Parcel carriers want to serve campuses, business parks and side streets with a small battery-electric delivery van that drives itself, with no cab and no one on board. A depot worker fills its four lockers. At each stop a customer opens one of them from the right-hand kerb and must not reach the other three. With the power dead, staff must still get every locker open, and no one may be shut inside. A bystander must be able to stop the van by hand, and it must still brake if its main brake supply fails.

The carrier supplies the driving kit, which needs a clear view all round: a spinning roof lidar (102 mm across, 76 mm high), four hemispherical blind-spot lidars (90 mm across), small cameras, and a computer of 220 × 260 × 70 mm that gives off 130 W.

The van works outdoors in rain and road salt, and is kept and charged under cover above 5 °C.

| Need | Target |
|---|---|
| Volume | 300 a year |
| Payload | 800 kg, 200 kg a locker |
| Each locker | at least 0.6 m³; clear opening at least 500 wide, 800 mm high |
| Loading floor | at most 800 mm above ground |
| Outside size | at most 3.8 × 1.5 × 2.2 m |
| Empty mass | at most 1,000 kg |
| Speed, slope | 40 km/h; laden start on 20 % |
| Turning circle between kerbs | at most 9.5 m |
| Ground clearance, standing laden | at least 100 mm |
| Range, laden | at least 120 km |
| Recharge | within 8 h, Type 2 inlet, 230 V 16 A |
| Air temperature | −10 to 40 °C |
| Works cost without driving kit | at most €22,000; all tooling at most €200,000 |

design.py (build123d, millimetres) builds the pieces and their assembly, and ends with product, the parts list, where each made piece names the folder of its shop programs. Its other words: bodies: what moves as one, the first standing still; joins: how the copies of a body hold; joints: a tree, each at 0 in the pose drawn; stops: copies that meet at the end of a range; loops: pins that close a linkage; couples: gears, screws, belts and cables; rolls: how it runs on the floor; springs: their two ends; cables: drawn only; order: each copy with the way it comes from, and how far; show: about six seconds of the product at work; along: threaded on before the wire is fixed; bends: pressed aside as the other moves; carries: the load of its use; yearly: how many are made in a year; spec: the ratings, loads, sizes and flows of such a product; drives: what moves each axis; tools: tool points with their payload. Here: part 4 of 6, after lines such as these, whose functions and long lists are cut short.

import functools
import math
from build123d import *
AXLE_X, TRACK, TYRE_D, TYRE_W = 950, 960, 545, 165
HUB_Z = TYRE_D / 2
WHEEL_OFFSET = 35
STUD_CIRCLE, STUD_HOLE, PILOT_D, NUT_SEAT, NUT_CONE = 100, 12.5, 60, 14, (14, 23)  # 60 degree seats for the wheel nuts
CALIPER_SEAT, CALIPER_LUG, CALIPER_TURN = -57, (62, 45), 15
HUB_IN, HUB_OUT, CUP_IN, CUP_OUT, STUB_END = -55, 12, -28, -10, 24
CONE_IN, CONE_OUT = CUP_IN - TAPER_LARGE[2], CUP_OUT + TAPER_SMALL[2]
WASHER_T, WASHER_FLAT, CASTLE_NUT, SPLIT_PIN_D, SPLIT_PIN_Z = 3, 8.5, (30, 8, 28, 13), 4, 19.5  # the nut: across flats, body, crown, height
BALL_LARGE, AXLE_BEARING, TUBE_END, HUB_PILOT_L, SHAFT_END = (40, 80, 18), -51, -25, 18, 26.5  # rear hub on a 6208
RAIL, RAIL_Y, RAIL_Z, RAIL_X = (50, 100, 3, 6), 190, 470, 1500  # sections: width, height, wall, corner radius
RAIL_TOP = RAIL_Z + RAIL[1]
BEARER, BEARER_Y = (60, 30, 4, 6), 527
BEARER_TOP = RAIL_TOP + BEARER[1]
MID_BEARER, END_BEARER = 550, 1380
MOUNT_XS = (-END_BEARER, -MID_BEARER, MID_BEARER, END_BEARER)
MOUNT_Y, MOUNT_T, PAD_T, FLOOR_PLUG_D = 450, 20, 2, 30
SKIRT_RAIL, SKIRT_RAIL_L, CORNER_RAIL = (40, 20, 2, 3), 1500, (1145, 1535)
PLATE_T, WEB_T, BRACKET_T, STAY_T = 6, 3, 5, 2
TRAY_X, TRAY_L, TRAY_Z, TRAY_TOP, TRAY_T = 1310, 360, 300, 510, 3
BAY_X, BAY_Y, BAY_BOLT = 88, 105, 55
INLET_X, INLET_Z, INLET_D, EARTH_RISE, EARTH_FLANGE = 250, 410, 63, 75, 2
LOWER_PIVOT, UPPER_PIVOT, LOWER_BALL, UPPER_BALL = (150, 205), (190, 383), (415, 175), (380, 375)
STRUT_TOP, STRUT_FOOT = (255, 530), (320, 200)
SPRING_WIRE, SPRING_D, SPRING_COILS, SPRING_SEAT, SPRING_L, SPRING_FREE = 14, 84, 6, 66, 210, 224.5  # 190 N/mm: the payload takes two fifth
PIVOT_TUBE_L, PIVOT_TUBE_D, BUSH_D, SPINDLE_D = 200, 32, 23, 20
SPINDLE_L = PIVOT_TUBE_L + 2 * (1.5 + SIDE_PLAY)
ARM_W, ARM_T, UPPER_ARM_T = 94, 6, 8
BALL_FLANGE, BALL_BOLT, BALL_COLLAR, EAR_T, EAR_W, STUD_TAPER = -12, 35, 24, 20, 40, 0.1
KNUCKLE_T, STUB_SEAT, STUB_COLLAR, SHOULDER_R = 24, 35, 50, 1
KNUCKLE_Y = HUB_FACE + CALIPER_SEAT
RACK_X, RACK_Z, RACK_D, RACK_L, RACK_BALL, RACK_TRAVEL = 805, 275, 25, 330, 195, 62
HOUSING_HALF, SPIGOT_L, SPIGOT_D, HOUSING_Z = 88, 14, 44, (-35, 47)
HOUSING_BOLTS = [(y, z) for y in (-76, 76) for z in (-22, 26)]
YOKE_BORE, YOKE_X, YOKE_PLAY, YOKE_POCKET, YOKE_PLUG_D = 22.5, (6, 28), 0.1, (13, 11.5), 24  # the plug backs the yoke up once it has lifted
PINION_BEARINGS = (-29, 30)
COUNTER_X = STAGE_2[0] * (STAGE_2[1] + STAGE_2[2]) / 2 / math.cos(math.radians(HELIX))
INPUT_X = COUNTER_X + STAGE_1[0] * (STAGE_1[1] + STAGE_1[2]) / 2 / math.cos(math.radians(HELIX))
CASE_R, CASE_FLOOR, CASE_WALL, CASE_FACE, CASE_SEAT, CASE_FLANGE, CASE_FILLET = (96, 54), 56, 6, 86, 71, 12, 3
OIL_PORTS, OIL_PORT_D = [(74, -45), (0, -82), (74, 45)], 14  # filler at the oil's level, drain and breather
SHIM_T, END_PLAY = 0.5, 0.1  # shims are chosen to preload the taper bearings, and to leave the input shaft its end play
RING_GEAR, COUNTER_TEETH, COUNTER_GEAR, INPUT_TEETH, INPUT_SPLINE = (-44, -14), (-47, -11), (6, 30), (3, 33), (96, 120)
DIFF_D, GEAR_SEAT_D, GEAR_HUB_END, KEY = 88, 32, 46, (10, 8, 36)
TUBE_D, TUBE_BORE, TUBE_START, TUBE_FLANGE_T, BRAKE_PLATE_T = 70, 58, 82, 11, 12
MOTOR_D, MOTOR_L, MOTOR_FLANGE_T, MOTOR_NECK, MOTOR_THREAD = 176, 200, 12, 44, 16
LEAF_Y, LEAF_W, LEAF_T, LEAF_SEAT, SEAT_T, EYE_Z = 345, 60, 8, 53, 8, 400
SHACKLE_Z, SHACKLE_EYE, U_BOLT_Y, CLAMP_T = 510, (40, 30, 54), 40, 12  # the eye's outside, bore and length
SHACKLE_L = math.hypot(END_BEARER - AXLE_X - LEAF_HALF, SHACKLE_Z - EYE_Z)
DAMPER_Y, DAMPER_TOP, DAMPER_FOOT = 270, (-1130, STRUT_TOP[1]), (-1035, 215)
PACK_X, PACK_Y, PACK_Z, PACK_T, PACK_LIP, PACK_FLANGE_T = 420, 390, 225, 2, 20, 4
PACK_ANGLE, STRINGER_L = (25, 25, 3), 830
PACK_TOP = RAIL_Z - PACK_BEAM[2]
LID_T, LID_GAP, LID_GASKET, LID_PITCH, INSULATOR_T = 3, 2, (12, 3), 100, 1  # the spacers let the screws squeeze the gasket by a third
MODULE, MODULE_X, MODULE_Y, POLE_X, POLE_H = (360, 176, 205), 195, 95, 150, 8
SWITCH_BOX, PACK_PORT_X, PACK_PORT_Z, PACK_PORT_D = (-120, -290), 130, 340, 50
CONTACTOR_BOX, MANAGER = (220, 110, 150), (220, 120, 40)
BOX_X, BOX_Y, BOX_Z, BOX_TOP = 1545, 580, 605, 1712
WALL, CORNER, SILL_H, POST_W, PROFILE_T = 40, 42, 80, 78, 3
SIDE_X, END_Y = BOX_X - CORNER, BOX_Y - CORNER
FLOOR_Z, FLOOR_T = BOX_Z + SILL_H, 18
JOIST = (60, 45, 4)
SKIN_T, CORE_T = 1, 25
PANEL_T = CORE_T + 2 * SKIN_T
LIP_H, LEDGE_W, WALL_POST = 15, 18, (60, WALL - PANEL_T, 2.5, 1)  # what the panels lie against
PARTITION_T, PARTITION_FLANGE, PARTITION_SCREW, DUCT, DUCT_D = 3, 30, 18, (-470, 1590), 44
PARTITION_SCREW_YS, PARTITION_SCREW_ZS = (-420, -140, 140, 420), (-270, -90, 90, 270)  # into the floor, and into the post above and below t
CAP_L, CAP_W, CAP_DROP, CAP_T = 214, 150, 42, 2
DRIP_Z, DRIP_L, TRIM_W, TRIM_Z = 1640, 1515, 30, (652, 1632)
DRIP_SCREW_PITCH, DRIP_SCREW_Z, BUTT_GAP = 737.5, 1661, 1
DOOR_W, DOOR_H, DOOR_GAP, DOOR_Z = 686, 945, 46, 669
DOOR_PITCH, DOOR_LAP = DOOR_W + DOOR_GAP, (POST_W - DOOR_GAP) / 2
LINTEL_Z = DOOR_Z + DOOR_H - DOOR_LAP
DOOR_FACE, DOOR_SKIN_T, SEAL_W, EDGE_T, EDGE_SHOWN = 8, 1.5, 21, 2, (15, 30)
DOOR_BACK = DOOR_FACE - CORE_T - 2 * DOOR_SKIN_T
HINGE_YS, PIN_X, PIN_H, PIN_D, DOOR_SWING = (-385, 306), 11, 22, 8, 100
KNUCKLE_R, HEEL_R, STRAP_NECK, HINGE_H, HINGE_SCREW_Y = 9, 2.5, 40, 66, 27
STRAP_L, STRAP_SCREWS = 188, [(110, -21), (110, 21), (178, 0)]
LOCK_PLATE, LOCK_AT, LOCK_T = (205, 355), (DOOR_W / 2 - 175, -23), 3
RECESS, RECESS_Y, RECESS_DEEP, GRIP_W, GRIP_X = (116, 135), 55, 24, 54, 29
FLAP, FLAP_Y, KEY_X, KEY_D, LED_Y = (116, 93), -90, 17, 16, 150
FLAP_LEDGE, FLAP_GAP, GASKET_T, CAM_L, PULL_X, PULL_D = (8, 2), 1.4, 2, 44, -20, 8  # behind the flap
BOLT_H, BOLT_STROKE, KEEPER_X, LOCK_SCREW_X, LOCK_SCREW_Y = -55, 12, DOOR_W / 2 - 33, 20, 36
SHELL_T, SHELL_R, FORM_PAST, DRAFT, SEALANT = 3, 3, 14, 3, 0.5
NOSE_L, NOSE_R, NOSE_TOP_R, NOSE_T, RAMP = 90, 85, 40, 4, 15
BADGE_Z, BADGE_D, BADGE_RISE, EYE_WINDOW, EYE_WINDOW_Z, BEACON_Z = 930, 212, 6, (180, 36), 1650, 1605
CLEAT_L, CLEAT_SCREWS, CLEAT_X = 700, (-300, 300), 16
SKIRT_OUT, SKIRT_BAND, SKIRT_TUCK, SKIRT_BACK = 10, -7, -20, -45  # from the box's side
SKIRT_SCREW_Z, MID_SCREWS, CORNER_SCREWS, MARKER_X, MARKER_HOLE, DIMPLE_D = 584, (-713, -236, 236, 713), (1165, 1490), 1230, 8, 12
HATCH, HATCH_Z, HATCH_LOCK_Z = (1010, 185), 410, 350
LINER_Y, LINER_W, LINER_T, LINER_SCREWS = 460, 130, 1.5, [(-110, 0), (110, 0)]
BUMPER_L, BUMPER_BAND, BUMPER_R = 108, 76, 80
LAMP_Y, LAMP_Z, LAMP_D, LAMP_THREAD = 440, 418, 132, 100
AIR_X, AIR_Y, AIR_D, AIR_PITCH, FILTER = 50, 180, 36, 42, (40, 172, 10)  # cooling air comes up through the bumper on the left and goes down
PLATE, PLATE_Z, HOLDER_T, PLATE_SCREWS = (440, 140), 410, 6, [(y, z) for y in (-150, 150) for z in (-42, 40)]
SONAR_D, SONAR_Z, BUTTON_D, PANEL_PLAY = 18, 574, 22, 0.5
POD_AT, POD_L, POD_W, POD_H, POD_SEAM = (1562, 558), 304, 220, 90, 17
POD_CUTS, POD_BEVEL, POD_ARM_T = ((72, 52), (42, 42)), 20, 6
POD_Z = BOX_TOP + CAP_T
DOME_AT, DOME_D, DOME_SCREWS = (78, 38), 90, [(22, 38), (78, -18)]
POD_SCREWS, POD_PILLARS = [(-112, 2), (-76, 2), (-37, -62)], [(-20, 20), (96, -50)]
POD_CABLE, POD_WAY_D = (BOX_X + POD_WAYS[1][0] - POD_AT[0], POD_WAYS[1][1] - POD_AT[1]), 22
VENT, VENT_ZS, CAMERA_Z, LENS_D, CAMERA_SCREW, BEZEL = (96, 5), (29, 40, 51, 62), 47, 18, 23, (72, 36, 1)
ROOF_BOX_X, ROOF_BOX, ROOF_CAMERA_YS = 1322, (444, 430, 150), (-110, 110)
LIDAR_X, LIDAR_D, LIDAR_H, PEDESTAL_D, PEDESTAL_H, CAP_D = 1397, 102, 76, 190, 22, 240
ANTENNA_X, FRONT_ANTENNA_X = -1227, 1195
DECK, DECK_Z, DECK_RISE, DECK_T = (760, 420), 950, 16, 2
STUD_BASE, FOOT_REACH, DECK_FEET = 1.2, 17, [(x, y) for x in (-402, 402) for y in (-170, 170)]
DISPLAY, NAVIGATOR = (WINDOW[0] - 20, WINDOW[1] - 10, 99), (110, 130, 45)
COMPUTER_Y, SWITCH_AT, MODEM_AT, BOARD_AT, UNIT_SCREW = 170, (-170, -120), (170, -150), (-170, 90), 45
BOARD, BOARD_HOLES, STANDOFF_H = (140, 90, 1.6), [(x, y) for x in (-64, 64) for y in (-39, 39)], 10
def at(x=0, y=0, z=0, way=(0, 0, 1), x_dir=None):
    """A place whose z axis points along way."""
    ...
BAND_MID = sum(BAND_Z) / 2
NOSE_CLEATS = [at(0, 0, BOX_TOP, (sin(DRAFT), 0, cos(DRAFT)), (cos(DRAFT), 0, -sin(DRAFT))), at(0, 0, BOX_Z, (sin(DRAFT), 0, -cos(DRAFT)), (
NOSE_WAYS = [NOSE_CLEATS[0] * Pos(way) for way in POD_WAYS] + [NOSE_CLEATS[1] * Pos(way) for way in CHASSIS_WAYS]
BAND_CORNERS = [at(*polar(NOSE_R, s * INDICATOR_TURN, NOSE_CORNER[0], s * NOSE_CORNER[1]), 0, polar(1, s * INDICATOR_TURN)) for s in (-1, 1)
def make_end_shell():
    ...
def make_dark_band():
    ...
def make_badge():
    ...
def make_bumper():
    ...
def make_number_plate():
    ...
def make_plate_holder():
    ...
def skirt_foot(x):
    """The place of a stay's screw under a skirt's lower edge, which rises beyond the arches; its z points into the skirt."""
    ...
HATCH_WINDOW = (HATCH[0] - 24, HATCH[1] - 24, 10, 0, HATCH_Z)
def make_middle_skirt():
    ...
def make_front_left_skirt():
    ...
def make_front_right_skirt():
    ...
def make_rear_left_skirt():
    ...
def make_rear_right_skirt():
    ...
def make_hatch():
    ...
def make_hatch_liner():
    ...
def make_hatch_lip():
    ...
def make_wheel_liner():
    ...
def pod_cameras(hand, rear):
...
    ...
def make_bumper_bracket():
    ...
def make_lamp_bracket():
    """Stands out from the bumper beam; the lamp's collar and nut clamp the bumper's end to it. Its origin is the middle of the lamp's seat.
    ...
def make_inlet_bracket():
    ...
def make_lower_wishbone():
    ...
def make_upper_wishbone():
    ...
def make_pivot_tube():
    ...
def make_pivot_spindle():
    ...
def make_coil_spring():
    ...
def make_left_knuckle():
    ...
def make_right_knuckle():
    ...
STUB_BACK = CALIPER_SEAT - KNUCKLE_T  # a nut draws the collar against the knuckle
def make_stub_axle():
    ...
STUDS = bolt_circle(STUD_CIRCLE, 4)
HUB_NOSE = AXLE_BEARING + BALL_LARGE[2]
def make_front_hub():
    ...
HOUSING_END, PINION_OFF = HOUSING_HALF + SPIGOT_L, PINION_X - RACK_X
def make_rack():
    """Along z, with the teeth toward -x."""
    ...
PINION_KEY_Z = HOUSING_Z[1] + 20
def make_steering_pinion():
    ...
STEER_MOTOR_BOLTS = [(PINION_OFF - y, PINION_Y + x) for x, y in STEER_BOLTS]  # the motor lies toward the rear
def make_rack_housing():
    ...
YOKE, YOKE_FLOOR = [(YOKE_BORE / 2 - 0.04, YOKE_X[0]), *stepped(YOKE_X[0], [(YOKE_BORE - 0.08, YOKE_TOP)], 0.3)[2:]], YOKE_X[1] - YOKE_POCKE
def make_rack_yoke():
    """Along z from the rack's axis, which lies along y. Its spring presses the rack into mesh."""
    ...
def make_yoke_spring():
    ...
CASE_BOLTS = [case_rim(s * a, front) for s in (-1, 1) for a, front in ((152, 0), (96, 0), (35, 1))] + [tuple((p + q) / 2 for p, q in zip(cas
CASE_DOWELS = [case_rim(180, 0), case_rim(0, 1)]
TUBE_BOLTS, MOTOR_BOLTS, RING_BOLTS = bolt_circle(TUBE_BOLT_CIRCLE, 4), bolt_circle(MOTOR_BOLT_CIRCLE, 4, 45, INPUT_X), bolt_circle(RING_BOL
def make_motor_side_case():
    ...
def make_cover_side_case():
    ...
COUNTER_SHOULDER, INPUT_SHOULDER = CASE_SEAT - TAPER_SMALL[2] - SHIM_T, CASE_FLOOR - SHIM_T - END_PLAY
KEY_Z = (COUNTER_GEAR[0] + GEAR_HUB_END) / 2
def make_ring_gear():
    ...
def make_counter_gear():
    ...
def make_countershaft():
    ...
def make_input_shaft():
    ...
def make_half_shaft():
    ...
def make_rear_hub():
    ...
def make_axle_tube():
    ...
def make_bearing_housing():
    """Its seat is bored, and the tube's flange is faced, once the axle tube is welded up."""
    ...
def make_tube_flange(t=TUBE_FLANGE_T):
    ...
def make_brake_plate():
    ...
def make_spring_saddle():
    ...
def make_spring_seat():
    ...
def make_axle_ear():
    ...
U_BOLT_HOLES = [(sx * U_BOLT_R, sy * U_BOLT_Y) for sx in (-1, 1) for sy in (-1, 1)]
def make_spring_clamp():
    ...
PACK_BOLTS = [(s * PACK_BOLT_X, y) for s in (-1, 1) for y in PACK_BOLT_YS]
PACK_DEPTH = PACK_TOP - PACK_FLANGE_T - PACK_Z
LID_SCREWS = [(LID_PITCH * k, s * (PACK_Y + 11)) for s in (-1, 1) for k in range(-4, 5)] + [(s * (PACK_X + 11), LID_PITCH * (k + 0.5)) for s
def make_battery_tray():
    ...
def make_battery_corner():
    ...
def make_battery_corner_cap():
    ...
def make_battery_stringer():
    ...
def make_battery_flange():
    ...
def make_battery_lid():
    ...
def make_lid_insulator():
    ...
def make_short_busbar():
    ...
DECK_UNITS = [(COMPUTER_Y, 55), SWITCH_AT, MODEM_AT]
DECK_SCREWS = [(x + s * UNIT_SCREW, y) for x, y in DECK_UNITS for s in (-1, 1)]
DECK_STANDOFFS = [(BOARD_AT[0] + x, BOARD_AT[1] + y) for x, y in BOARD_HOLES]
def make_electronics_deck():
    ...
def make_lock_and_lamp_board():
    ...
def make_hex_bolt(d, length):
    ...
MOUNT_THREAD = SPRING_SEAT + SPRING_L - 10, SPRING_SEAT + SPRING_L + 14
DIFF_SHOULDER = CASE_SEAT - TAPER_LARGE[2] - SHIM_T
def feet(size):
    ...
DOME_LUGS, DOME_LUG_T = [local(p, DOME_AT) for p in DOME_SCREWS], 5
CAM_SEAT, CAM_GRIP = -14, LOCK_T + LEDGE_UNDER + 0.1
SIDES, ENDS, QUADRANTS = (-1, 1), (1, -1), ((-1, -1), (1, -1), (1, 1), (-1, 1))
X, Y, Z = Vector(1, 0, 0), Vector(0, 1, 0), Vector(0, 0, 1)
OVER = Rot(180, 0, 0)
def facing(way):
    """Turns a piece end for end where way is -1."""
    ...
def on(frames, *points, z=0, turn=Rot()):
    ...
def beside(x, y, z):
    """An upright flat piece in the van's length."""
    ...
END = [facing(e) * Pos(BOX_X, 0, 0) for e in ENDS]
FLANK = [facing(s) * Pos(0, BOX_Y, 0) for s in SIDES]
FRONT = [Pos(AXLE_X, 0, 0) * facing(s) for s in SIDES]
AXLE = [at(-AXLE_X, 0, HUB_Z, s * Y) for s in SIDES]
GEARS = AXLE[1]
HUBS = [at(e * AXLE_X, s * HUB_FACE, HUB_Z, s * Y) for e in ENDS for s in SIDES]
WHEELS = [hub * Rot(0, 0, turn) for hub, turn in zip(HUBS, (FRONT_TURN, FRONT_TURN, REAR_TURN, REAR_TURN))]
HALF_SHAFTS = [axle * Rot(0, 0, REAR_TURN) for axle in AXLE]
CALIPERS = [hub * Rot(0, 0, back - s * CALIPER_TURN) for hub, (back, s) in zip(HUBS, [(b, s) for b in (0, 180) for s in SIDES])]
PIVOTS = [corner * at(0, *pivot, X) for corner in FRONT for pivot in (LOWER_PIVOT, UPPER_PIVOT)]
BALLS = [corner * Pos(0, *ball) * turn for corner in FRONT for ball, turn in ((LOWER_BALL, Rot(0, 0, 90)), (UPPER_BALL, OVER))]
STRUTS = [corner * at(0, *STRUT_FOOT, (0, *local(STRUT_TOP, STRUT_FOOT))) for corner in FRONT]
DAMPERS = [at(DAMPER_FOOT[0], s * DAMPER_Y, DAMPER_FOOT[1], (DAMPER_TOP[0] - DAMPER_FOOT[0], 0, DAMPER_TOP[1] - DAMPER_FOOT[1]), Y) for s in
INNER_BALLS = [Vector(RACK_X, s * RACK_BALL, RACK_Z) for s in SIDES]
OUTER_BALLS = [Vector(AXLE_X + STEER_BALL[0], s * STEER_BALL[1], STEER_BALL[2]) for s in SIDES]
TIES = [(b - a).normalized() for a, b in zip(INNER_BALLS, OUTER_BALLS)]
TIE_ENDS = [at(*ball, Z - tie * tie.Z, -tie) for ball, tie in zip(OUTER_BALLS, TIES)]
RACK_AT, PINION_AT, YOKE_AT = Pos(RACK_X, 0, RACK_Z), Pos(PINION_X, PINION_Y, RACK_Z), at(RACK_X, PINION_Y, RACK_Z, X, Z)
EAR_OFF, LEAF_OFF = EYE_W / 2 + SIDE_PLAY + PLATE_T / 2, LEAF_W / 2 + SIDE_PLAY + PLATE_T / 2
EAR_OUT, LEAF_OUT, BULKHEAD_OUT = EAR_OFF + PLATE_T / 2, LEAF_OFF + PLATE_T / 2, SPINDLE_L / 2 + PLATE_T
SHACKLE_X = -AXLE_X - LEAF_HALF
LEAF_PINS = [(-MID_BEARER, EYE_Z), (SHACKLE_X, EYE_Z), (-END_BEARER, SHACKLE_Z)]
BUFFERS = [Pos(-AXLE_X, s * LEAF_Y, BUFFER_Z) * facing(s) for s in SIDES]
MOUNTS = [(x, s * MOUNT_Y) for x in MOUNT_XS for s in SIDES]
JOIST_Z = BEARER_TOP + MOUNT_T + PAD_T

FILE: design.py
TRAYS = [facing(e) * Pos(TRAY_X, 0, TRAY_Z) for e in ENDS]
FRONT_BAYS, REAR_BAYS = on(TRAYS[:1], *BAYS), on(TRAYS[1:], *BAYS)
MODULES = [(sx * MODULE_X, sy * MODULE_Y) for sx in (-1, 1) for sy in SIDES]
POLE_Z = PACK_Z + PACK_T + MODULE[2] + POLE_H
POLES = [(x + s * POLE_X, y) for x, y in MODULES for s in (-1, 1)]
PACK_CORNERS = [Pos(sx * (PACK_X + PACK_ANGLE[2]), sy * (PACK_Y + PACK_ANGLE[2]), PACK_Z) * Rot(0, 0, 90 * k) for k, (sx, sy) in enumerate(QUADRANTS)]
HANDS = (1, -1, 1, -1)
DOOR_XS = [(k - 1.5) * DOOR_PITCH for k in range(4)]
DOORS = [beside(x, -BOX_Y, DOOR_MID) for x in DOOR_XS]
HINGES = [door * Pos(-hand * PIN_AT, y, PIN_H) * facing(hand) for door, hand in zip(DOORS, HANDS) for y in HINGE_YS]
LOCKS = [door * Pos(hand * LOCK_AT[0], LOCK_AT[1], DOOR_FACE) for door, hand in zip(DOORS, HANDS)]
FLAPS = [lock * Pos(0, FLAP_Y) * facing(hand) for lock, hand in zip(LOCKS, HANDS)]
KEEPERS = [door * Pos(hand * KEEPER_X, LOCK_AT[1], DOOR_BACK) * facing(hand) for door, hand in zip(DOORS, HANDS)]
BOLTS = [at(x + hand * DOOR_PITCH / 2, WALL - BOX_Y, DOOR_MID + LOCK_AT[1], Y, -hand * X) for x, hand in zip(DOOR_XS, HANDS)]
HATCHES = [flank * at(0, SKIRT_OUT - SHELL_T, HATCH_Z, Y, -X) for flank in FLANK]
LINERS = [Pos(e * AXLE_X, s * LINER_Y, FLOOR_Z - FLOOR_T) for e in ENDS for s in SIDES]
HATCH_LOCKS = on(HATCHES, (0, HATCH_LOCK_Z - HATCH_Z), z=SHELL_T, turn=Rot(0, 0, -90))
POD_HANDS = [e * s for e in ENDS for s in SIDES]
PODS = [Pos(e * POD_AT[0], s * POD_AT[1], POD_Z) * facing(e) for e in ENDS for s in SIDES]
ARM_TOP = SHELL_T + POD_ARM_T
ROOF_BOX_AT, LIDAR_AT = Pos(ROOF_BOX_X, 0, BOX_TOP), Pos(LIDAR_X, 0, BOX_TOP + ROOF_BOX[2])
CAMERAS = [pod * place for k, pod in enumerate(PODS) for place in pod_cameras(POD_HANDS[k], k > 1)] + [ROOF_BOX_AT * place for place in ROOF_CAMERAS]
BEZELLED = (0, 1, 2, 4)  # the cameras on the pods' slanted faces
AIR_WAYS = [end * NOSE_CLEATS[1] * Pos(AIR_X, -s * AIR_Y, -NOSE_T) * OVER for end in END for s in SIDES]
DECK_AT = END[0] * at(WALL_FACE, 0, DECK_Z, X)
BOARD_Z = DECK_RISE - DECK_T + STANDOFF_H


def ends(x, *points):
    """Places on both ends of the van, looking outward; points are (y, z)."""
    return [end * at(x, y, z, X) for end in END for y, z in points]


def door_layers(h):
    return [door * Pos(0, 0, h) * Rot(0, 0 if hand > 0 else 180, 0) for door, hand in zip(DOORS, HANDS)]


def door_sides(turns, half):
    return [door * Rot(0, 0, a) * Pos(0, -half) for door in DOORS for a in turns]


def in_pods(points, z):
    return [pod * Pos(x, hand * y, z) for pod, hand in zip(PODS, POD_HANDS) for x, y in points]


def halves(frames):
    return [frame * facing(e) for frame in frames for e in ENDS]


def skins(frames):
    return [frame * Pos(0, 0, s * (CORE_T + SKIN_T) / 2) for frame in frames for s in (-1, 1)]


ROOF_AT, WALL_AT = [Pos(0, 0, BOX_TOP - PANEL_T / 2)], [at(0, BOX_Y - PANEL_T / 2, FLOOR_Z + POST_H / 2, Y)]
FLOOR_AT, PARTITIONS = [Pos(0, 0, FLOOR_Z - FLOOR_T / 2)], [Pos(k * DOOR_PITCH, 0, 0) for k in (-1, 0, 1)]
DRIP_RAILS = [FLANK[0] * Pos(-e * DRIP_L / 2, 0, DRIP_Z) for e in ENDS]
END_WALLS = ends(WALL_FACE - PANEL_T / 2, (0, END_WALL_Z))

SKIRT_RAIL_Y = BEARER_Y + SKIRT_RAIL[0] / 2
MIDDLE_FEET, CORNER_FEET = ([flank * skirt_foot(e * x) for flank in FLANK for e in ENDS] for x in (MID_BEARER, END_BEARER))
SHACKLE_TOPS = [at(-END_BEARER, s * LEAF_Y, SHACKLE_Z, s * Y) for s in SIDES]
EARTHS = [at(INLET_X, 3 - BEARER_Y, INLET_Z + EARTH_RISE, Y), Pos(-TRAY_X - 155, 0, TRAY_Z)]  # at the inlet, and beside the charger
CAM_LOCKS = on(FLAPS, (KEY_X, 0), z=LOCK_T) + HATCH_LOCKS
CONTACTORS_AT, MANAGER_AT = (Pos(SWITCH_BOX[0], s * SWITCH_BOX[1], PACK_Z + PACK_T) for s in (1, -1))
DISPLAYS, NAVIGATOR_AT = ends(WALL_FACE, (0, BAND_MID)), Pos(ROOF_BOX_X - 100, 0, BOX_TOP)
PACK_STUDS = on([CONTACTORS_AT], *feet(CONTACTOR_BOX)) + on([MANAGER_AT], *feet(MANAGER))
WALL_STUDS, ROOF_STUDS = on([DECK_AT], *DECK_FEET) + on(DISPLAYS, *feet(DISPLAY)), on([NAVIGATOR_AT], *feet(NAVIGATOR))

PLACES = {
    # frame
    "Rail": [Pos(0, s * RAIL_Y, RAIL_Z + RAIL[1] / 2) for s in SIDES],
    "Bumper beam": [Pos(e * (RAIL_X + RAIL[0] / 2), 0, RAIL_Z + RAIL[1] / 2) for e in ENDS],
    "Cross member": [Pos(e * MID_BEARER, 0, RAIL_Z + RAIL[1] / 2) for e in ENDS],
    "Bearer": [Pos(x, 0, RAIL_TOP + BEARER[1] / 2) for x in (*MOUNT_XS, 0)],
    "Damper bridge": [Pos(x, 0, RAIL_TOP + BEARER[1] / 2) for x in (AXLE_X, DAMPER_TOP[0])],
    "Skirt rail": [facing(s) * Pos(0, SKIRT_RAIL_Y, SKIRT_SCREW_Z) for s in SIDES],
    "Corner rail": [at(e * CORNER_RAIL_X, s * SKIRT_RAIL_Y, SKIRT_SCREW_Z, e * s * Z, e * X) for e in ENDS for s in SIDES],
    "Body mount": on([Pos()], *MOUNTS, z=BEARER_TOP),
    "Battery beam": [facing(e) * Pos(PACK_BEAM_X, 0, RAIL_Z) for e in ENDS],
    "Bulkhead": [Pos(AXLE_X + e * (SPINDLE_L + PLATE_T) / 2, 0, 0) for e in ENDS],
    "Bulkhead web": FRONT,
    "Middle stay": on(MIDDLE_FEET, z=SHELL_T),
    "Corner stay A": on(CORNER_FEET[0::2], z=SHELL_T),
    "Corner stay B": on(CORNER_FEET[1::2], z=SHELL_T),
    "Damper ear": [corner * Pos(k * EAR_OFF, *STRUT_TOP) * Rot(0, 0, 90) for corner in FRONT for k in (-1, 1)] + [Pos(DAMPER_TOP[0], s * DAMPER_Y + k * EAR_OFF, DAMPER_TOP[1]) for s in SIDES for k in (-1, 1)],
    "Spring hanger": [Pos(-MID_BEARER, s * LEAF_Y + k * LEAF_OFF, EYE_Z) for s in SIDES for k in (-1, 1)],
    "Shackle hanger": [Pos(-END_BEARER, s * LEAF_Y + k * (SHACKLE_EYE[2] - PLATE_T) / 2, SHACKLE_Z) for s in SIDES for k in (-1, 1)],
    "Shackle eye": SHACKLE_TOPS,
    "Buffer bracket": BUFFERS,
    "Axle buffer": BUFFERS,
    "Buffer plate": BUFFERS,
    "Buffer nut": on(BUFFERS, z=BRACKET_T),
    "Equipment tray": TRAYS,
    "Bumper bracket": [end * Pos(BUMPER_L - SHELL_T, 0, RAIL_Z) for end in END],
    "Lamp bracket": [end * Pos(BUMPER_L - SHELL_T, s * LAMP_Y, LAMP_Z) for end in END for s in SIDES],
    "Inlet bracket": [Pos(INLET_X, -BEARER_Y, INLET_Z)],
    # front suspension
    "Lower wishbone": [corner * Pos(0, *LOWER_PIVOT) for corner in FRONT],
    "Upper wishbone": [corner * Pos(0, *UPPER_PIVOT) for corner in FRONT],
    "Pivot tube": PIVOTS,
    "Pivot bush": [pivot * turn * Pos(0, 0, PIVOT_TUBE_L / 2) for pivot in PIVOTS for turn in (Rot(), OVER)],
    "Pivot spindle": PIVOTS,
    "Spindle bolt": [pivot * turn * Pos(0, 0, BULKHEAD_OUT) for pivot in PIVOTS for turn in (Rot(), OVER)],
    "Ball joint housing": BALLS,
    "Ball joint stud": BALLS,
    "Ball joint bolt": [ball * Pos(s * BALL_BOLT, 0, BALL_FLANGE + t) for ball, t in zip(BALLS, (ARM_T, UPPER_ARM_T) * 2) for s in (-1, 1)],
    "Ball joint boot": BALLS,
    "Ball stud nut": on(BALLS, z=BALL_COLLAR + EAR_T),
    "Strut tube": STRUTS,
    "Strut rod": STRUTS,
    "Strut top mount": STRUTS,
    "Spring aid": on(STRUTS, z=MOUNT_THREAD[0]),
    "Coil spring": on(STRUTS, z=SPRING_SEAT),
    "Strut foot bolt": [corner * at(ARM_W / 2, *STRUT_FOOT, X) for corner in FRONT],
    "Strut foot nut": [corner * at(-ARM_W / 2, *STRUT_FOOT, -X) for corner in FRONT],
    "Strut top bolt": [corner * at(EAR_OUT, *STRUT_TOP, X) for corner in FRONT],
    "Strut top nut": [corner * at(-EAR_OUT, *STRUT_TOP, -X) for corner in FRONT],
    "Right knuckle": [Pos(AXLE_X, -KNUCKLE_Y, HUB_Z)],
    "Left knuckle": [Pos(AXLE_X, KNUCKLE_Y, HUB_Z)],
    "Stub axle": HUBS[:2],
    "Stub washer": on(HUBS[:2], z=STUB_BACK, turn=OVER),
    "Stub nut": on(HUBS[:2], z=STUB_BACK - 4, turn=OVER),
    "Front hub": WHEELS[:2],
    "Hub seal": on(HUBS[:2], z=HUB_IN + 0.2),
    "Inner hub bearing cup": on(HUBS[:2], z=CUP_IN, turn=OVER),
    "Hub bearing cup": on(HUBS[:2], z=CUP_OUT),
    "Hub washer": on(HUBS[:2], z=CONE_OUT),
    "Hub nut": on(HUBS[:2], z=CONE_OUT + WASHER_T),
    "Split pin": on(HUBS[:2], z=SPLIT_PIN_Z),
    "Grease cap": WHEELS[:2],
    # steering
    "Rack housing": [RACK_AT],
    "Rack housing bolt": [at(AXLE_X - SPINDLE_L / 2, y, RACK_Z + z, X) for y, z in HOUSING_BOLTS],
    "Rack bush": [at(RACK_X, -HOUSING_END, RACK_Z, Y)],
    "Rack yoke": [YOKE_AT],
    "Yoke spring": on([YOKE_AT], z=YOKE_FLOOR),
    "Yoke plug": on([YOKE_AT], z=YOKE_X[1]),
    "Rack": [at(RACK_X, 0, RACK_Z, Y)],
    "Rack end": [at(*ball, s * Y) for ball, s in zip(INNER_BALLS, SIDES)],
    "Rack bellows": [at(RACK_X, s * HOUSING_HALF, RACK_Z, s * Y) for s in SIDES],
    "Tie rod": [at(*ball, tie) for ball, tie in zip(INNER_BALLS, TIES)],
    "Tie rod nut": [at(*(ball - tie * 66), -tie) for ball, tie in zip(OUTER_BALLS, TIES)],
    "Tie rod end": TIE_ENDS,
    "Tie rod boot": [Pos(ball) for ball in OUTER_BALLS],
    "Tie rod stud": [Pos(ball) for ball in OUTER_BALLS],
    "Tie stud nut": [Pos(ball + (BALL_COLLAR + EAR_T) * Z) for ball in OUTER_BALLS],
    "Steering pinion": [PINION_AT],
    "Pinion key": [PINION_AT * Pos(9, 0, PINION_KEY_Z)],
    "Pinion foot bearing outer": on([PINION_AT], z=PINION_BEARINGS[0]),
    "Pinion head bearing outer": on([PINION_AT], z=PINION_BEARINGS[1]),
    "Steering motor": on([PINION_AT], z=HOUSING_Z[1], turn=Rot(0, 0, 90)),
    "Steering motor output": on([PINION_AT], z=HOUSING_Z[1]),
    "Steering motor bolt": on([RACK_AT], *STEER_MOTOR_BOLTS, z=HOUSING_Z[1] + 10),
    # rear axle
    "Motor side case": AXLE[1:],
    "Cover side case": AXLE[:1],
    "Case bolt": on(AXLE[:1], *CASE_BOLTS, z=CASE_FLANGE),
    "Case dowel": on([GEARS], *CASE_DOWELS, z=-10),
    "Motor stator": on([GEARS], (INPUT_X, 0), z=CASE_FACE),
    "Motor bolt": on([GEARS], *MOTOR_BOLTS, z=CASE_FACE + MOTOR_FLANGE_T),
    "Input seal": on([GEARS], (INPUT_X, 0), z=CASE_SEAT + 3),
    "Oil plug": on(AXLE[:1], *OIL_PORTS[:2], z=CASE_FACE),
    "Breather": on(AXLE[:1], OIL_PORTS[2], z=CASE_FACE),
    "Input shaft": on([GEARS], (INPUT_X, 0)),
    "Countershaft": on([GEARS], (COUNTER_X, 0)),
    "Counter gear": on([GEARS], (COUNTER_X, 0)),
    "Gear key": on([GEARS], (COUNTER_X + GEAR_SEAT_D / 2, 0), z=KEY_Z),
    "Counter shim": on(AXLE, (COUNTER_X, 0), z=COUNTER_SHOULDER),
    "Counter bearing cup": on(AXLE, (COUNTER_X, 0), z=CASE_SEAT, turn=OVER),
    "Shaft bearing outer": [axle * Pos(INPUT_X, 0, z) for axle, z in zip(AXLE, (INPUT_SHOULDER, CASE_FLOOR))],
    "Input shim": on(AXLE[:1], (INPUT_X, 0), z=CASE_SEAT - SHIM_T),
    "Differential case": [GEARS],
    "Differential shim": on(AXLE, z=DIFF_SHOULDER),
    "Side gear": HALF_SHAFTS,
    "Ring gear": [GEARS],
    "Ring gear bolt": on([GEARS], *RING_BOLTS, z=RING_GEAR[0], turn=OVER),
    "Differential bearing cup": on(AXLE, z=CASE_SEAT, turn=OVER),
    "Shaft seal": on(AXLE, z=CASE_SEAT + 3),
    "Axle tube": AXLE,
    "Tube flange": on(AXLE, z=CASE_FACE + TUBE_FLANGE_T / 2),
    "Tube bolt": on(AXLE, *TUBE_BOLTS, z=CASE_FACE + TUBE_FLANGE_T),
    "Axle ear": [beside(-AXLE_X, s * DAMPER_Y + k * EAR_OFF, HUB_Z) for s in SIDES for k in (-s, s)],
    "Spring saddle": [beside(-AXLE_X, s * LEAF_Y + k * (LEAF_W / 2 - 8), HUB_Z) for s in SIDES for k in (-s, s)],
    "Spring seat": [Pos(-AXLE_X, s * LEAF_Y, HUB_Z + LEAF_SEAT) for s in SIDES],
    "Bearing housing": HUBS[2:],
    "Brake plate": on(CALIPERS[2:], z=CALIPER_SEAT - BRAKE_PLATE_T / 2),
    "Half shaft": HALF_SHAFTS,
    "Axle bearing outer": on(HUBS[2:], z=AXLE_BEARING),
    "Circlip": on(HUBS[2:], z=HUB_NOSE),
    "Rear hub": WHEELS[2:],
    "Shaft nut": on(WHEELS[2:], z=HUB_OUT),
    "Leaf spring": [Pos(-AXLE_X, s * LEAF_Y, HUB_Z + LEAF_SEAT) for s in SIDES],
    "Spring clamp": [Pos(-AXLE_X, s * LEAF_Y, CLAMP_Z) for s in SIDES],
    "U bolt": [Pos(-AXLE_X, s * LEAF_Y + k * U_BOLT_Y, HUB_Z) for s in SIDES for k in (-1, 1)],
    "U bolt nut": on([Pos(-AXLE_X, s * LEAF_Y, CLAMP_Z) for s in SIDES], *U_BOLT_HOLES, z=CLAMP_T),
    "Shackle": [Pos(SHACKLE_X, s * LEAF_Y + k * LEAF_OFF, EYE_Z) * Rot(0, -math.degrees(math.asin((END_BEARER + SHACKLE_X) / SHACKLE_L)), 0) for s in SIDES for k in (-1, 1)],
    "Shackle bush": SHACKLE_TOPS,
    "Leaf bolt": [at(x, s * (LEAF_Y + LEAF_OUT), z, s * Y) for s in SIDES for x, z in LEAF_PINS],
    "Leaf nut": [at(x, s * (LEAF_Y - LEAF_OUT), z, -s * Y) for s in SIDES for x, z in LEAF_PINS],
    "Damper tube": DAMPERS,
    "Damper rod": DAMPERS,
    "Damper bolt": [at(x, s * (DAMPER_Y + EAR_OUT), z, s * Y) for x, z in (DAMPER_FOOT, DAMPER_TOP) for s in SIDES],
    "Damper nut": [at(x, s * (DAMPER_Y - EAR_OUT), z, -s * Y) for x, z in (DAMPER_FOOT, DAMPER_TOP) for s in SIDES],
    # brakes and wheels
    "Wheel stud": on(WHEELS, *STUDS),
    "Brake disc": WHEELS,
    "Front caliper": CALIPERS[:2],
    "Rear caliper": CALIPERS[2:],
    "Front caliper bolt": on(CALIPERS[:2], *handed([CALIPER_LUG], -1), CALIPER_LUG, z=CALIPER_SEAT - KNUCKLE_T, turn=OVER),
    "Rear caliper bolt": on(CALIPERS[2:], *handed([CALIPER_LUG], -1), CALIPER_LUG, z=CALIPER_SEAT - BRAKE_PLATE_T, turn=OVER),
    "Wheel": WHEELS,
    "Tyre": on(WHEELS, z=-WHEEL_OFFSET),
    "Wheel nut": on(WHEELS, *STUDS, z=NUT_SEAT),
    "Hub cap": WHEELS,
    # battery and power electronics
    "Battery tray": [Pos(0, 0, PACK_Z)],
    "Battery corner": on(PACK_CORNERS, z=PACK_DEPTH / 2),
    "Battery corner cap": PACK_CORNERS,
    "Battery stringer": [Pos(0, s * MODULE_Y, PACK_Z - SKIRT_RAIL[1] / 2) for s in SIDES],
    "Battery flange": [Pos(0, 0, PACK_TOP - PACK_FLANGE_T)],
    "Battery module": on([Pos()], *MODULES, z=PACK_Z + PACK_T),
    "Short busbar": [Pos(0, s * MODULE_Y, POLE_Z) for s in SIDES],
    "Cable lug": on([Pos()], *[p for p in POLES if abs(p[0]) > MODULE_X], z=POLE_Z),
    "Pole bolt": on([Pos()], *POLES, z=POLE_Z + 3),
    "Contactor box": [CONTACTORS_AT],
    "Battery manager": [MANAGER_AT],
    "Pack stud": PACK_STUDS,
    "Pack vent": [at(PACK_PORT_X, PACK_Y, PACK_PORT_Z, Y)],
    "Service disconnect": [beside(PACK_PORT_X, -PACK_Y, PACK_PORT_Z)],
    "Pack connector": [at(-PACK_X, SWITCH_BOX[1], PACK_PORT_Z, -X)],
    "Lid gasket": [Pos(0, 0, PACK_TOP)],
    "Lid spacer": on([Pos()], *LID_SCREWS, z=PACK_TOP),
    "Battery lid": [Pos(0, 0, PACK_TOP + LID_GAP)],
    "Lid insulator": [Pos(0, 0, PACK_TOP + LID_GAP)],
    "Lid screw": on([Pos()], *LID_SCREWS, z=PACK_TOP + LID_GAP + LID_T),
    "Pack bolt": on([Pos()], *PACK_BOLTS, z=PACK_TOP - PACK_FLANGE_T, turn=OVER),
    "Pack nut": on([Pos()], *PACK_BOLTS, z=RAIL_Z),
    "Charge inlet": [beside(INLET_X, -BEARER_Y, INLET_Z)],
    "Earth stud": EARTHS,
    "Earth lug": on(EARTHS, z=EARTH_FLANGE),
    "Earth nut": on(EARTHS, z=EARTH_FLANGE + 1),
    "Parking brake controller": FRONT_BAYS[:1],
    "Brake actuator": FRONT_BAYS[1:2],
    "Vehicle controller": FRONT_BAYS[2:3],
    "Auxiliary battery": FRONT_BAYS[3:],
    "Inverter": REAR_BAYS[:1],
    "Distribution box": REAR_BAYS[1:2],
    "Charger": REAR_BAYS[2:3],
    "Converter": REAR_BAYS[3:],
    "Unit bolt": on(FRONT_BAYS + REAR_BAYS, (0, -BAY_BOLT), (0, BAY_BOLT), z=-TRAY_T, turn=OVER),
    # box
    "Sill": [FLANK[1] * Pos(0, 0, BOX_Z)],
    "Door sill": [FLANK[0] * Pos(-e * SIDE_X / 2, 0, BOX_Z) for e in ENDS],
    "Roof rail": [FLANK[1] * Pos(0, 0, LINTEL_Z)],
    "Front lintel": [FLANK[0] * Pos(0, 0, LINTEL_Z)],
    "Rear lintel": [FLANK[0] * Pos(0, 0, LINTEL_Z)],
    "End sill": on(END, z=BOX_Z),
    "End rail": on(END, z=BOX_TOP, turn=OVER),
    "Corner post": [Pos(e * (BOX_X - CORNER / 2), s * (BOX_Y - CORNER / 2), BOX_Z + CORNER_POST_H / 2) for e in ENDS for s in SIDES],
    "Hinge post": [FLANK[0] * Pos(-k * 2 * DOOR_PITCH, 0, FLOOR_Z + POST_H / 2) for k in (-1, 0, 1)],
    "Lock post": [FLANK[0] * Pos(-k * DOOR_PITCH, 0, FLOOR_Z + POST_H / 2) for k in (-1, 1)],
    "Wall post": [Pos(k * DOOR_PITCH, (JOIST_L + WALL_POST[1]) / 2, FLOOR_Z + POST_H / 2) for k in range(-2, 3)],
    "Joist": [Pos(x, 0, JOIST_Z) for x in (*MOUNT_XS, 0)],
    "Cleat": [end * place for end in END for place in (Pos(0, 0, BOX_TOP), Pos(0, 0, BOX_Z) * OVER)],
    "Mount pad": on([Pos()], *MOUNTS, z=BEARER_TOP + MOUNT_T),
    "Body bolt": on([Pos()], *MOUNTS, z=JOIST_Z + JOIST[2]),
    "Floor": halves(FLOOR_AT),
    "Floor bead": FLOOR_AT,
    "Floor plug": on([Pos()], *MOUNTS, z=FLOOR_Z, turn=OVER),
    "Partition": PARTITIONS,
    "Partition foot screw": on(PARTITIONS, *[(PARTITION_SCREW, y) for y in PARTITION_SCREW_YS], z=FLOOR_Z + PARTITION_T),
    "Partition post screw": [partition * at(PARTITION_SCREW, PARTITION_T - JOIST_L / 2, LOCK_Z + z, Y) for partition in PARTITIONS for z in PARTITION_SCREW_ZS],
    "Partition bead": PARTITIONS,
    "Wall skin": skins(WALL_AT),
    "Wall core": halves(WALL_AT),
    "Wall bead": WALL_AT,
    "End wall skin": skins(END_WALLS),
    "End wall core": END_WALLS,
    "End wall bead": END_WALLS,
    "Roof skin": skins(ROOF_AT),
    "Roof core": halves(ROOF_AT),
    "Roof bead": ROOF_AT,
    "Drip rail": DRIP_RAILS,
    "Drip screw": [rail * at(x, 2, DRIP_SCREW_Z - DRIP_Z, Y) for rail in DRIP_RAILS for x in DRIP_SCREWS],
    "Corner trim": [FLANK[0] * Pos(k * (2 * DOOR_PITCH + TRIM_W / 2), 0, 0) for k in (-1, 1)],
    "Top trim": [FLANK[0] * Pos(0, 0, TRIM_Z[1])],
    "Corner cap A": [end * Pos(0, BOX_Y, BOX_TOP) for end in END],
    "Corner cap B": [end * Pos(0, -BOX_Y, BOX_TOP) * facing(-1) for end in END],
    "Cap screw": [at(e * x, s * (BOX_Y + CAP_T), CAP_RIVET_Z, s * Y) for e in ENDS for s in SIDES for x in CAP_RIVET_XS],
    # doors
    "Door skin": door_layers(DOOR_FACE - DOOR_SKIN_T / 2),
    "Door core": door_layers((DOOR_FACE + DOOR_BACK) / 2),
    "Door liner": door_layers(DOOR_BACK + DOOR_SKIN_T / 2),
    "Door stile": door_sides((90, 270), DOOR_W / 2),
    "Door rail": door_sides((0, 180), DOOR_H / 2),
    "Side seal": door_sides((90, 270), DOOR_W / 2),
    "Cross seal": door_sides((0, 180), DOOR_H / 2),
    "Edge bead": on(DOORS, z=DOOR_FACE),
    "Door corner": [door * Pos(sx * DOOR_W / 2, sy * DOOR_H / 2, DOOR_FACE + EDGE_T) * Rot(0, 0, 90 * k) for door in DOORS for k, (sx, sy) in enumerate(QUADRANTS)],
    "Hinge strap": HINGES,
    "Hinge bush": [hinge * at(0, s * STRAP_NECK / 2, 0, s * Y) for hinge in HINGES for s in (-1, 1)],
    "Hinge backing": on(HINGES, z=DOOR_BACK - PIN_H),
    "Strap sleeve": on(HINGES, *STRAP_SCREWS, z=DOOR_BACK + DOOR_SKIN_T - PIN_H),
    "Strap screw": on(HINGES, *STRAP_SCREWS, z=STRAP_TOP),
    "Hinge foot": HINGES,
    "Hinge foot screw": on(HINGES, (0, -HINGE_SCREW_Y), (0, HINGE_SCREW_Y), z=-PIN_H - PROFILE_T, turn=OVER),
    "Hinge pin": [hinge * at(0, -35 * HANDS[k // 2], 0, HANDS[k // 2] * Y) for k, hinge in enumerate(HINGES)],
    "Lock plate": LOCKS,
    "Grip": [lock * Pos(hand * GRIP_X, RECESS_Y) for lock, hand in zip(LOCKS, HANDS)],
    "Status lamp": on(LOCKS, (0, LED_Y)),
    "Key flap": FLAPS,
    "Flap hinge": on(FLAPS, (-FLAP[0] / 2, 0), z=LOCK_T),
    "Flap gasket": on(LOCKS, z=-FLAP_GAP),
    "Key cylinder": CAM_LOCKS,
    "Lock tongue": CAM_LOCKS,
    "Tongue screw": on(CAM_LOCKS, z=CAM_SEAT - 2, turn=OVER),
    "Release guide": on(FLAPS, (PULL_X, 0), z=DOOR_BACK + DOOR_SKIN_T - DOOR_FACE),
    "Keeper": KEEPERS,
    "Keeper backing": on(KEEPERS, z=DOOR_SKIN_T),
    "Keeper screw": on(KEEPERS, *KEEPER_SCREWS, z=-3, turn=OVER),
    "Bolt lock": BOLTS,
    "Bolt lock screw": on(BOLTS, (LOCK_SCREW_X, -LOCK_SCREW_Y), (LOCK_SCREW_X, LOCK_SCREW_Y), z=3),
    # nose, tail, bumpers and skirts
    "End shell": END,
    "Shell gasket": END,
    "Way grommet": [end * way * Pos(0, 0, -NOSE_T - 0.5) for end in END for way in NOSE_WAYS],
    "End shell screw": [end * face * Pos(CLEAT_X, y) for end in END for face in NOSE_CLEATS for y in CLEAT_SCREWS],
    "Dark band": on(END, z=BAND_MID),
    "Indicator": [band * corner for band in on(END, z=BAND_MID) for corner in BAND_CORNERS],
    "Filter fan": AIR_WAYS[1:2],
    "Air filter": AIR_WAYS[:1] + AIR_WAYS[2:],
    "Wall stud": WALL_STUDS,
    "Display": DISPLAYS,  # shines through the smoked band
    "Stereo camera": ends(NOSE_L, (0, EYE_WINDOW_Z)),
    "Beacon": ends(NOSE_L, (0, BEACON_Z)),
    "Badge": ends(NOSE_L + BADGE_RISE + 0.1, (0, BADGE_Z))[:1],
    "Stop button": ends(NOSE_L + BADGE_RISE, (0, BADGE_Z)),
    "Bumper": END,
    "Head lamp": ends(BUMPER_L, (-LAMP_Y, LAMP_Z), (LAMP_Y, LAMP_Z))[:2],
    "Tail lamp": ends(BUMPER_L, (-LAMP_Y, LAMP_Z), (LAMP_Y, LAMP_Z))[2:],
    "Sonar": ends(BUMPER_L, (0, SONAR_Z)) + [flank * at(0, SKIRT_OUT, SONAR_Z + 6, Y) for flank in FLANK],
    "Plate holder": ends(BUMPER_L, (0, PLATE_Z)),
    "Number plate": ends(BUMPER_L + HOLDER_T, (0, PLATE_Z)),
    "Plate screw": on(ends(BUMPER_L, (0, PLATE_Z)), *PLATE_SCREWS, z=HOLDER_T + 2),
    "Middle skirt": FLANK,
    "Hatch": HATCHES,
    "Hatch liner": HATCHES,
    "Hatch lip": on(HATCHES, (0, HATCH_WINDOW[1] / 2), z=-SHELL_T),
    "Wheel liner": LINERS,
    "Liner screw": on(LINERS, *LINER_SCREWS, z=-LINER_T, turn=OVER),
    "Front right skirt": [Pos(AXLE_X, 0, 0) * FLANK[0]],
    "Front left skirt": [Pos(AXLE_X, 0, 0) * FLANK[1]],
    "Rear right skirt": [Pos(-AXLE_X, 0, 0) * FLANK[0]],
    "Rear left skirt": [Pos(-AXLE_X, 0, 0) * FLANK[1]],
    "Skirt screw": [flank * at(x, SKIRT_BAND - SHELL_T, SKIRT_SCREW_Z, Y) for flank in FLANK for x in (*MID_SCREWS, *CORNER_SCREWS, *[-x for x in CORNER_SCREWS])],
    "Stay screw": on(MIDDLE_FEET, turn=OVER) + on(CORNER_FEET, z=-0.25, turn=OVER),
    "Side marker": [at(MARKER_X, s * (BOX_Y + SKIRT_BAND), SKIRT_SCREW_Z, s * Y) for s in SIDES],
    # roof
    "Pod tray A": [PODS[1], PODS[2]],
    "Pod tray B": [PODS[0], PODS[3]],
    "Pod arm": [pod * Pos(0, 0, SHELL_T + POD_ARM_T / 2) * (Rot() if hand > 0 else OVER) for pod, hand in zip(PODS, POD_HANDS)],
    "Pod screw": in_pods(POD_SCREWS, ARM_TOP),
    "Dome lidar": [place * Rot(0, 0, 0 if hand > 0 else -90) for place, hand in zip(in_pods([DOME_AT], ARM_TOP), POD_HANDS)],
    "Dome screw": in_pods(DOME_SCREWS, ARM_TOP + DOME_LUG_T),
    "Pod pillar": in_pods(POD_PILLARS, ARM_TOP),
    "Pod cover screw": in_pods(POD_PILLARS, POD_H),
    "Front right pod cover": PODS[:1],
    "Front left pod cover": PODS[1:2],
    "Rear right pod cover": PODS[2:3],
    "Rear left pod cover": PODS[3:],
    "Camera": CAMERAS,
    "Camera bezel": [CAMERAS[n] for n in BEZELLED],
    "Camera screw": [camera * Pos(s * CAMERA_SCREW, 0, BEZEL[2] * (n in BEZELLED)) for n, camera in enumerate(CAMERAS) for s in (-1, 1)],
    "Lidar mast": [Pos(LIDAR_X, 0, BOX_TOP)],
    "Navigation unit": [NAVIGATOR_AT],
    "Roof stud": ROOF_STUDS,
    "Roof box": [ROOF_BOX_AT],
    "Lidar pedestal": [LIDAR_AT],

    "Pedestal screw": on([LIDAR_AT], *MAST_SCREWS, z=PEDESTAL_H),
    "Roof lidar": on([LIDAR_AT], z=PEDESTAL_H),
    "Lidar screw": on([LIDAR_AT], *LIDAR_SCREWS, z=6, turn=OVER),
    "Lidar cap": on([LIDAR_AT], z=PEDESTAL_H + LIDAR_H),
    "Lidar cap screw": on([LIDAR_AT], *LIDAR_SCREWS, z=PEDESTAL_H + LIDAR_H + 5),
    "Antenna": [Pos(ANTENNA_X, 0, BOX_TOP)],
    "Front antenna": [Pos(FRONT_ANTENNA_X, 0, BOX_TOP + ROOF_BOX[2])],
    # grommets
    "Duct grommet": ends(WALL_FACE, *[(s * DUCT[0], DUCT[1]) for s in SIDES]),
    "Partition grommet": [partition * at(PARTITION_T / 2, s * DUCT[0], DUCT[1], X) for partition in PARTITIONS for s in SIDES],
    "Roof grommet": [Pos(LIDAR_X, 0, BOX_TOP), LIDAR_AT * Pos(0, 0, -SHELL_T - MAST_T) * OVER],
    "Door grommet": on(LOCKS, (0, LED_Y), z=DOOR_BACK - DOOR_FACE, turn=OVER),
    "Antenna grommet": [Pos(ANTENNA_X, 0, BOX_TOP - PANEL_T) * OVER],
    "Pod grommet": in_pods([POD_CABLE], ARM_TOP),
    "Marker grommet": [at(MARKER_X, s * BEARER_Y, SKIRT_SCREW_Z, -s * Y) for s in SIDES],
    # electronics in the nose
    "Electronics deck": [DECK_AT],
    "Computer": on([DECK_AT], DECK_UNITS[0], z=DECK_RISE, turn=Rot(0, 0, 90)),
    "Network switch": on([DECK_AT], DECK_UNITS[1], z=DECK_RISE, turn=Rot(0, 0, 90)),
    "Modem": on([DECK_AT], DECK_UNITS[2], z=DECK_RISE, turn=Rot(0, 0, 90)),
    "Deck screw": on([DECK_AT], *DECK_SCREWS, z=DECK_RISE - DECK_T, turn=OVER),
    "Standoff": on([DECK_AT], *DECK_STANDOFFS, z=DECK_RISE - DECK_T),
    "Lock and lamp board": on([DECK_AT], BOARD_AT, z=BOARD_Z),
    "Board screw": on([DECK_AT], *DECK_STANDOFFS, z=BOARD_Z + BOARD[2]),
}
for moving, fixed in (("Hub bearing cone", "Hub bearing cup"), ("Differential bearing cone", "Differential bearing cup"), ("Shaft bearing inner", "Shaft bearing outer"), ("Axle bearing inner", "Axle bearing outer"),
                      ("Pinion foot bearing inner", "Pinion foot bearing outer"), ("Pinion head bearing inner", "Pinion head bearing outer"), ("Motor rotor", "Motor stator"),
                      ("Inner hub bearing cone", "Inner hub bearing cup"), ("Counter bearing cone", "Counter bearing cup"), ("Lock bolt", "Bolt lock"), ("Key plug", "Key cylinder"), ("Flap hinge leaf", "Flap hinge"),
                      ("Release pull", "Release guide")):
    PLACES[moving] = PLACES[fixed]
for where in ("Pack", "Wall", "Roof"):
    PLACES[f"{where} stud nut"] = on(PLACES[f"{where} stud"], z=STUD_BASE + DECK_T)
for nut, fittings, wall in (("Button nut", PLACES["Stop button"], NOSE_T), ("Lamp nut", PLACES["Head lamp"] + PLACES["Tail lamp"], SHELL_T + PLATE_T), ("Inlet nut", PLACES["Charge inlet"], 3),
                            ("Pack port nut", PLACES["Service disconnect"] + PLACES["Pack connector"] + PLACES["Pack vent"], PACK_T), ("Release nut", PLACES["Release guide"], DOOR_SKIN_T),
                            ("Cylinder nut", CAM_LOCKS[:4], LOCK_T), ("Cylinder nut", HATCH_LOCKS, 2 * SHELL_T)):
    PLACES[nut] = PLACES.get(nut, []) + on(fittings, z=-wall, turn=OVER)


def placed(name, piece):
    return [place * piece for place in PLACES[name]]


if __name__ == "__main__":
    assembly = Compound(children=[
        *placed("Rail", make_rail()),  # Rail
        *placed("Bumper beam", make_bumper_beam()),  # Bumper beam
        *placed("Cross member", make_cross_member()),  # Cross member
        *placed("Bearer", make_bearer()),  # Bearer
        *placed("Damper bridge", make_damper_bridge()),  # Damper bridge
        *placed("Battery beam", make_battery_beam()),  # Battery beam
        *placed("Bulkhead", make_bulkhead()),  # Bulkhead
        *placed("Bulkhead web", make_bulkhead_web()),  # Bulkhead web
        *placed("Body mount", make_body_mount()),  # Body mount
        *placed("Damper ear", make_damper_ear()),  # Damper ear
        *placed("Spring hanger", make_spring_hanger()),  # Spring hanger
        *placed("Shackle hanger", make_shackle_hanger()),  # Shackle hanger
        *placed("Shackle eye", make_shackle_eye()),  # Shackle eye
        *placed("Buffer bracket", make_buffer_bracket()),  # Buffer bracket
        *placed("Shackle", make_shackle()),  # Shackle
        *placed("Lower wishbone", make_lower_wishbone()),  # Lower wishbone
        *placed("Upper wishbone", make_upper_wishbone()),  # Upper wishbone
        *placed("Pivot tube", make_pivot_tube()),  # Pivot tube
        *placed("Axle tube", make_axle_tube()),  # Axle tube
        *placed("Tube flange", make_tube_flange()),  # Tube flange
        *placed("Axle ear", make_axle_ear()),  # Axle ear
        *placed("Spring saddle", make_spring_saddle()),  # Spring saddle
        *placed("Spring seat", make_spring_seat()),  # Spring seat
        *placed("Bearing housing", make_bearing_housing()),  # Bearing housing
        *placed("Brake plate", make_brake_plate()),  # Brake plate
        *placed("Spring clamp", make_spring_clamp()),  # Spring clamp
        *placed("Skirt rail", make_skirt_rail()),  # Skirt rail
        *placed("Corner rail", make_corner_rail()),  # Corner rail
        *placed("Equipment tray", make_equipment_tray()),  # Equipment tray
        *placed("Bumper bracket", make_bumper_bracket()),  # Bumper bracket
        *placed("Lamp bracket", make_lamp_bracket()),  # Lamp bracket
        *placed("Inlet bracket", make_inlet_bracket()),  # Inlet bracket
        *placed("Middle stay", make_middle_stay()),  # Middle stay
        *placed("Corner stay A", make_corner_stay_a()),  # Corner stay A
        *placed("Corner stay B", make_corner_stay_b()),  # Corner stay B
        *placed("Battery tray", make_battery_tray()),  # Battery tray
        *placed("Battery corner", make_battery_corner()),  # Battery corner
        *placed("Battery corner cap", make_battery_corner_cap()),  # Battery corner cap
        *placed("Battery stringer", make_battery_stringer()),  # Battery stringer
        *placed("Battery flange", make_battery_flange()),  # Battery flange
        *placed("Hinge backing", make_hinge_backing()),  # Hinge backing
        *placed("Keeper", make_keeper()),  # Keeper
        *placed("Keeper backing", make_keeper_backing()),  # Keeper backing
        *placed("Pivot spindle", make_pivot_spindle()),  # Pivot spindle
        *placed("Coil spring", make_coil_spring()),  # Coil spring
        *placed("Right knuckle", make_right_knuckle()),  # Right knuckle
        *placed("Left knuckle", make_left_knuckle()),  # Left knuckle
        *placed("Stub axle", make_stub_axle()),  # Stub axle
        *placed("Half shaft", make_half_shaft()),  # Half shaft
        *placed("Front hub", make_front_hub()),  # Front hub
        *placed("Rear hub", make_rear_hub()),  # Rear hub
        *placed("Rack", make_rack()),  # Rack
        *placed("Steering pinion", make_steering_pinion()),  # Steering pinion
        *placed("Input shaft", make_input_shaft()),  # Input shaft
        *placed("Countershaft", make_countershaft()),  # Countershaft
        *placed("Counter gear", make_counter_gear()),  # Counter gear
        *placed("Ring gear", make_ring_gear()),  # Ring gear
        *placed("Rack housing", make_rack_housing()),  # Rack housing
        *placed("Rack yoke", make_rack_yoke()),  # Rack yoke
        *placed("Yoke spring", make_yoke_spring()),  # Yoke spring
        *placed("Lidar pedestal", make_lidar_pedestal()),  # Lidar pedestal
        *placed("Motor side case", make_motor_side_case()),  # Motor side case
        *placed("Cover side case", make_cover_side_case()),  # Cover side case
        *placed("Short busbar", make_short_busbar()),  # Short busbar
        *placed("Sill", make_sill()),  # Sill
        *placed("Door sill", make_door_sill()),  # Door sill
        *placed("Roof rail", make_roof_rail()),  # Roof rail
        *placed("Front lintel", make_front_lintel()),  # Front lintel
        *placed("Rear lintel", make_rear_lintel()),  # Rear lintel
        *placed("End sill", make_end_sill()),  # End sill
        *placed("End rail", make_end_rail()),  # End rail
        *placed("Corner post", make_corner_post()),  # Corner post
        *placed("Hinge post", make_hinge_post()),  # Hinge post
        *placed("Lock post", make_lock_post()),  # Lock post
        *placed("Wall post", make_wall_post()),  # Wall post
        *placed("Joist", make_joist()),  # Joist
        *placed("Cleat", make_cleat()),  # Cleat
        *placed("Drip rail", make_drip_rail()),  # Drip rail
        *placed("Corner trim", make_corner_trim()),  # Corner trim
        *placed("Top trim", make_top_trim()),  # Top trim
        *placed("Door stile", make_door_stile()),  # Door stile
        *placed("Door rail", make_door_rail()),  # Door rail
        *placed("Hatch lip", make_hatch_lip()),  # Hatch lip
        *placed("Wall skin", make_wall_skin()),  # Wall skin
        *placed("End wall skin", make_end_wall_skin()),  # End wall skin
        *placed("Roof skin", make_roof_skin()),  # Roof skin
        *placed("Door skin", make_door_skin()),  # Door skin
        *placed("Key flap", make_key_flap()),  # Key flap
        *placed("Camera bezel", make_camera_bezel()),  # Camera bezel
        *placed("Corner cap A", make_corner_cap_a()),  # Corner cap A
        *placed("Corner cap B", make_corner_cap_b()),  # Corner cap B
        *placed("Door liner", make_door_liner()),  # Door liner
        *placed("Partition", make_partition()),  # Partition
        *placed("Battery lid", make_battery_lid()),  # Battery lid
        *placed("Lid insulator", make_lid_insulator()),  # Lid insulator
        *placed("Pod arm", make_pod_arm()),  # Pod arm
        *placed("Lidar mast", make_lidar_mast()),  # Lidar mast
        *placed("Electronics deck", make_electronics_deck()),  # Electronics deck
        *placed("Lidar cap", make_lidar_cap()),  # Lidar cap
        *placed("Wheel liner", make_wheel_liner()),  # Wheel liner
        *placed("Number plate", make_number_plate()),  # Number plate
        *placed("Plate holder", make_plate_holder()),  # Plate holder
        *placed("Wall core", make_wall_core()),  # Wall core
        *placed("End wall core", make_end_wall_core()),  # End wall core
        *placed("Roof core", make_roof_core()),  # Roof core
        *placed("Door core", make_door_core()),  # Door core
        *placed("Floor", make_floor()),  # Floor
        *placed("Side seal", make_side_seal()),  # Side seal
        *placed("Cross seal", make_cross_seal()),  # Cross seal
        *placed("Flap gasket", make_flap_gasket()),  # Flap gasket
        *placed("Mount pad", make_mount_pad()),  # Mount pad
        *placed("Hinge strap", make_hinge_strap()),  # Hinge strap
        *placed("Hinge foot", make_hinge_foot()),  # Hinge foot
        *placed("End shell", make_end_shell()),  # End shell
        *placed("Lock plate", make_lock_plate()),  # Lock plate
        *placed("Pod tray A", make_pod_tray_a()),  # Pod tray A
        *placed("Pod tray B", make_pod_tray_b()),  # Pod tray B
        *placed("Front right pod cover", make_front_right_pod_cover()),  # Front right pod cover
        *placed("Front left pod cover", make_front_left_pod_cover()),  # Front left pod cover
        *placed("Rear right pod cover", make_rear_right_pod_cover()),  # Rear right pod cover
        *placed("Rear left pod cover", make_rear_left_pod_cover()),  # Rear left pod cover
        *placed("Grip", make_grip()),  # Grip
        *placed("Door corner", make_door_corner()),  # Door corner
        *placed("Roof box", make_roof_box()),  # Roof box
        *placed("Bumper", make_bumper()),  # Bumper
        *placed("Middle skirt", make_middle_skirt()),  # Middle skirt
        *placed("Hatch", make_hatch()),  # Hatch
        *placed("Front right skirt", make_front_right_skirt()),  # Front right skirt
        *placed("Front left skirt", make_front_left_skirt()),  # Front left skirt
        *placed("Rear right skirt", make_rear_right_skirt()),  # Rear right skirt
        *placed("Rear left skirt", make_rear_left_skirt()),  # Rear left skirt
        *placed("Hatch liner", make_hatch_liner()),  # Hatch liner
        *placed("Dark band", make_dark_band()),  # Dark band
        *placed("Badge", make_badge()),  # Badge
        *placed("Lock and lamp board", make_lock_and_lamp_board()),  # Lock and lamp board
        *placed("Spindle bolt", make_hex_bolt(12, 25)),  # Spindle bolt
        *placed("Tube bolt", make_hex_bolt(12, 30)),  # Tube bolt
        *placed("Strut foot bolt", make_hex_bolt(12, 110)),  # Strut foot bolt
        *placed("Strut top bolt", make_hex_bolt(12, 60)),  # Strut top bolt
        *placed("Damper bolt", make_hex_bolt(12, 60)),  # Damper bolt
        *placed("Leaf bolt", make_hex_bolt(12, 90)),  # Leaf bolt
        *placed("Front caliper bolt", make_hex_bolt(10, 35)),  # Front caliper bolt
        *placed("Rear caliper bolt", make_hex_bolt(10, 25)),  # Rear caliper bolt
        *placed("Pack bolt", make_hex_bolt(10, 25)),  # Pack bolt
        *placed("Steering motor bolt", make_hex_bolt(10, 30)),  # Steering motor bolt
        *placed("Ball joint bolt", make_hex_bolt(10, 20)),  # Ball joint bolt
        *placed("Pole bolt", make_hex_bolt(8, 16)),  # Pole bolt
        *placed("Rack housing bolt", make_hex_bolt(8, 20)),  # Rack housing bolt
        *placed("Case bolt", make_hex_bolt(8, 25)),  # Case bolt
        *placed("Motor bolt", make_hex_bolt(8, 25)),  # Motor bolt
        *placed("Unit bolt", make_hex_bolt(6, 12)),  # Unit bolt
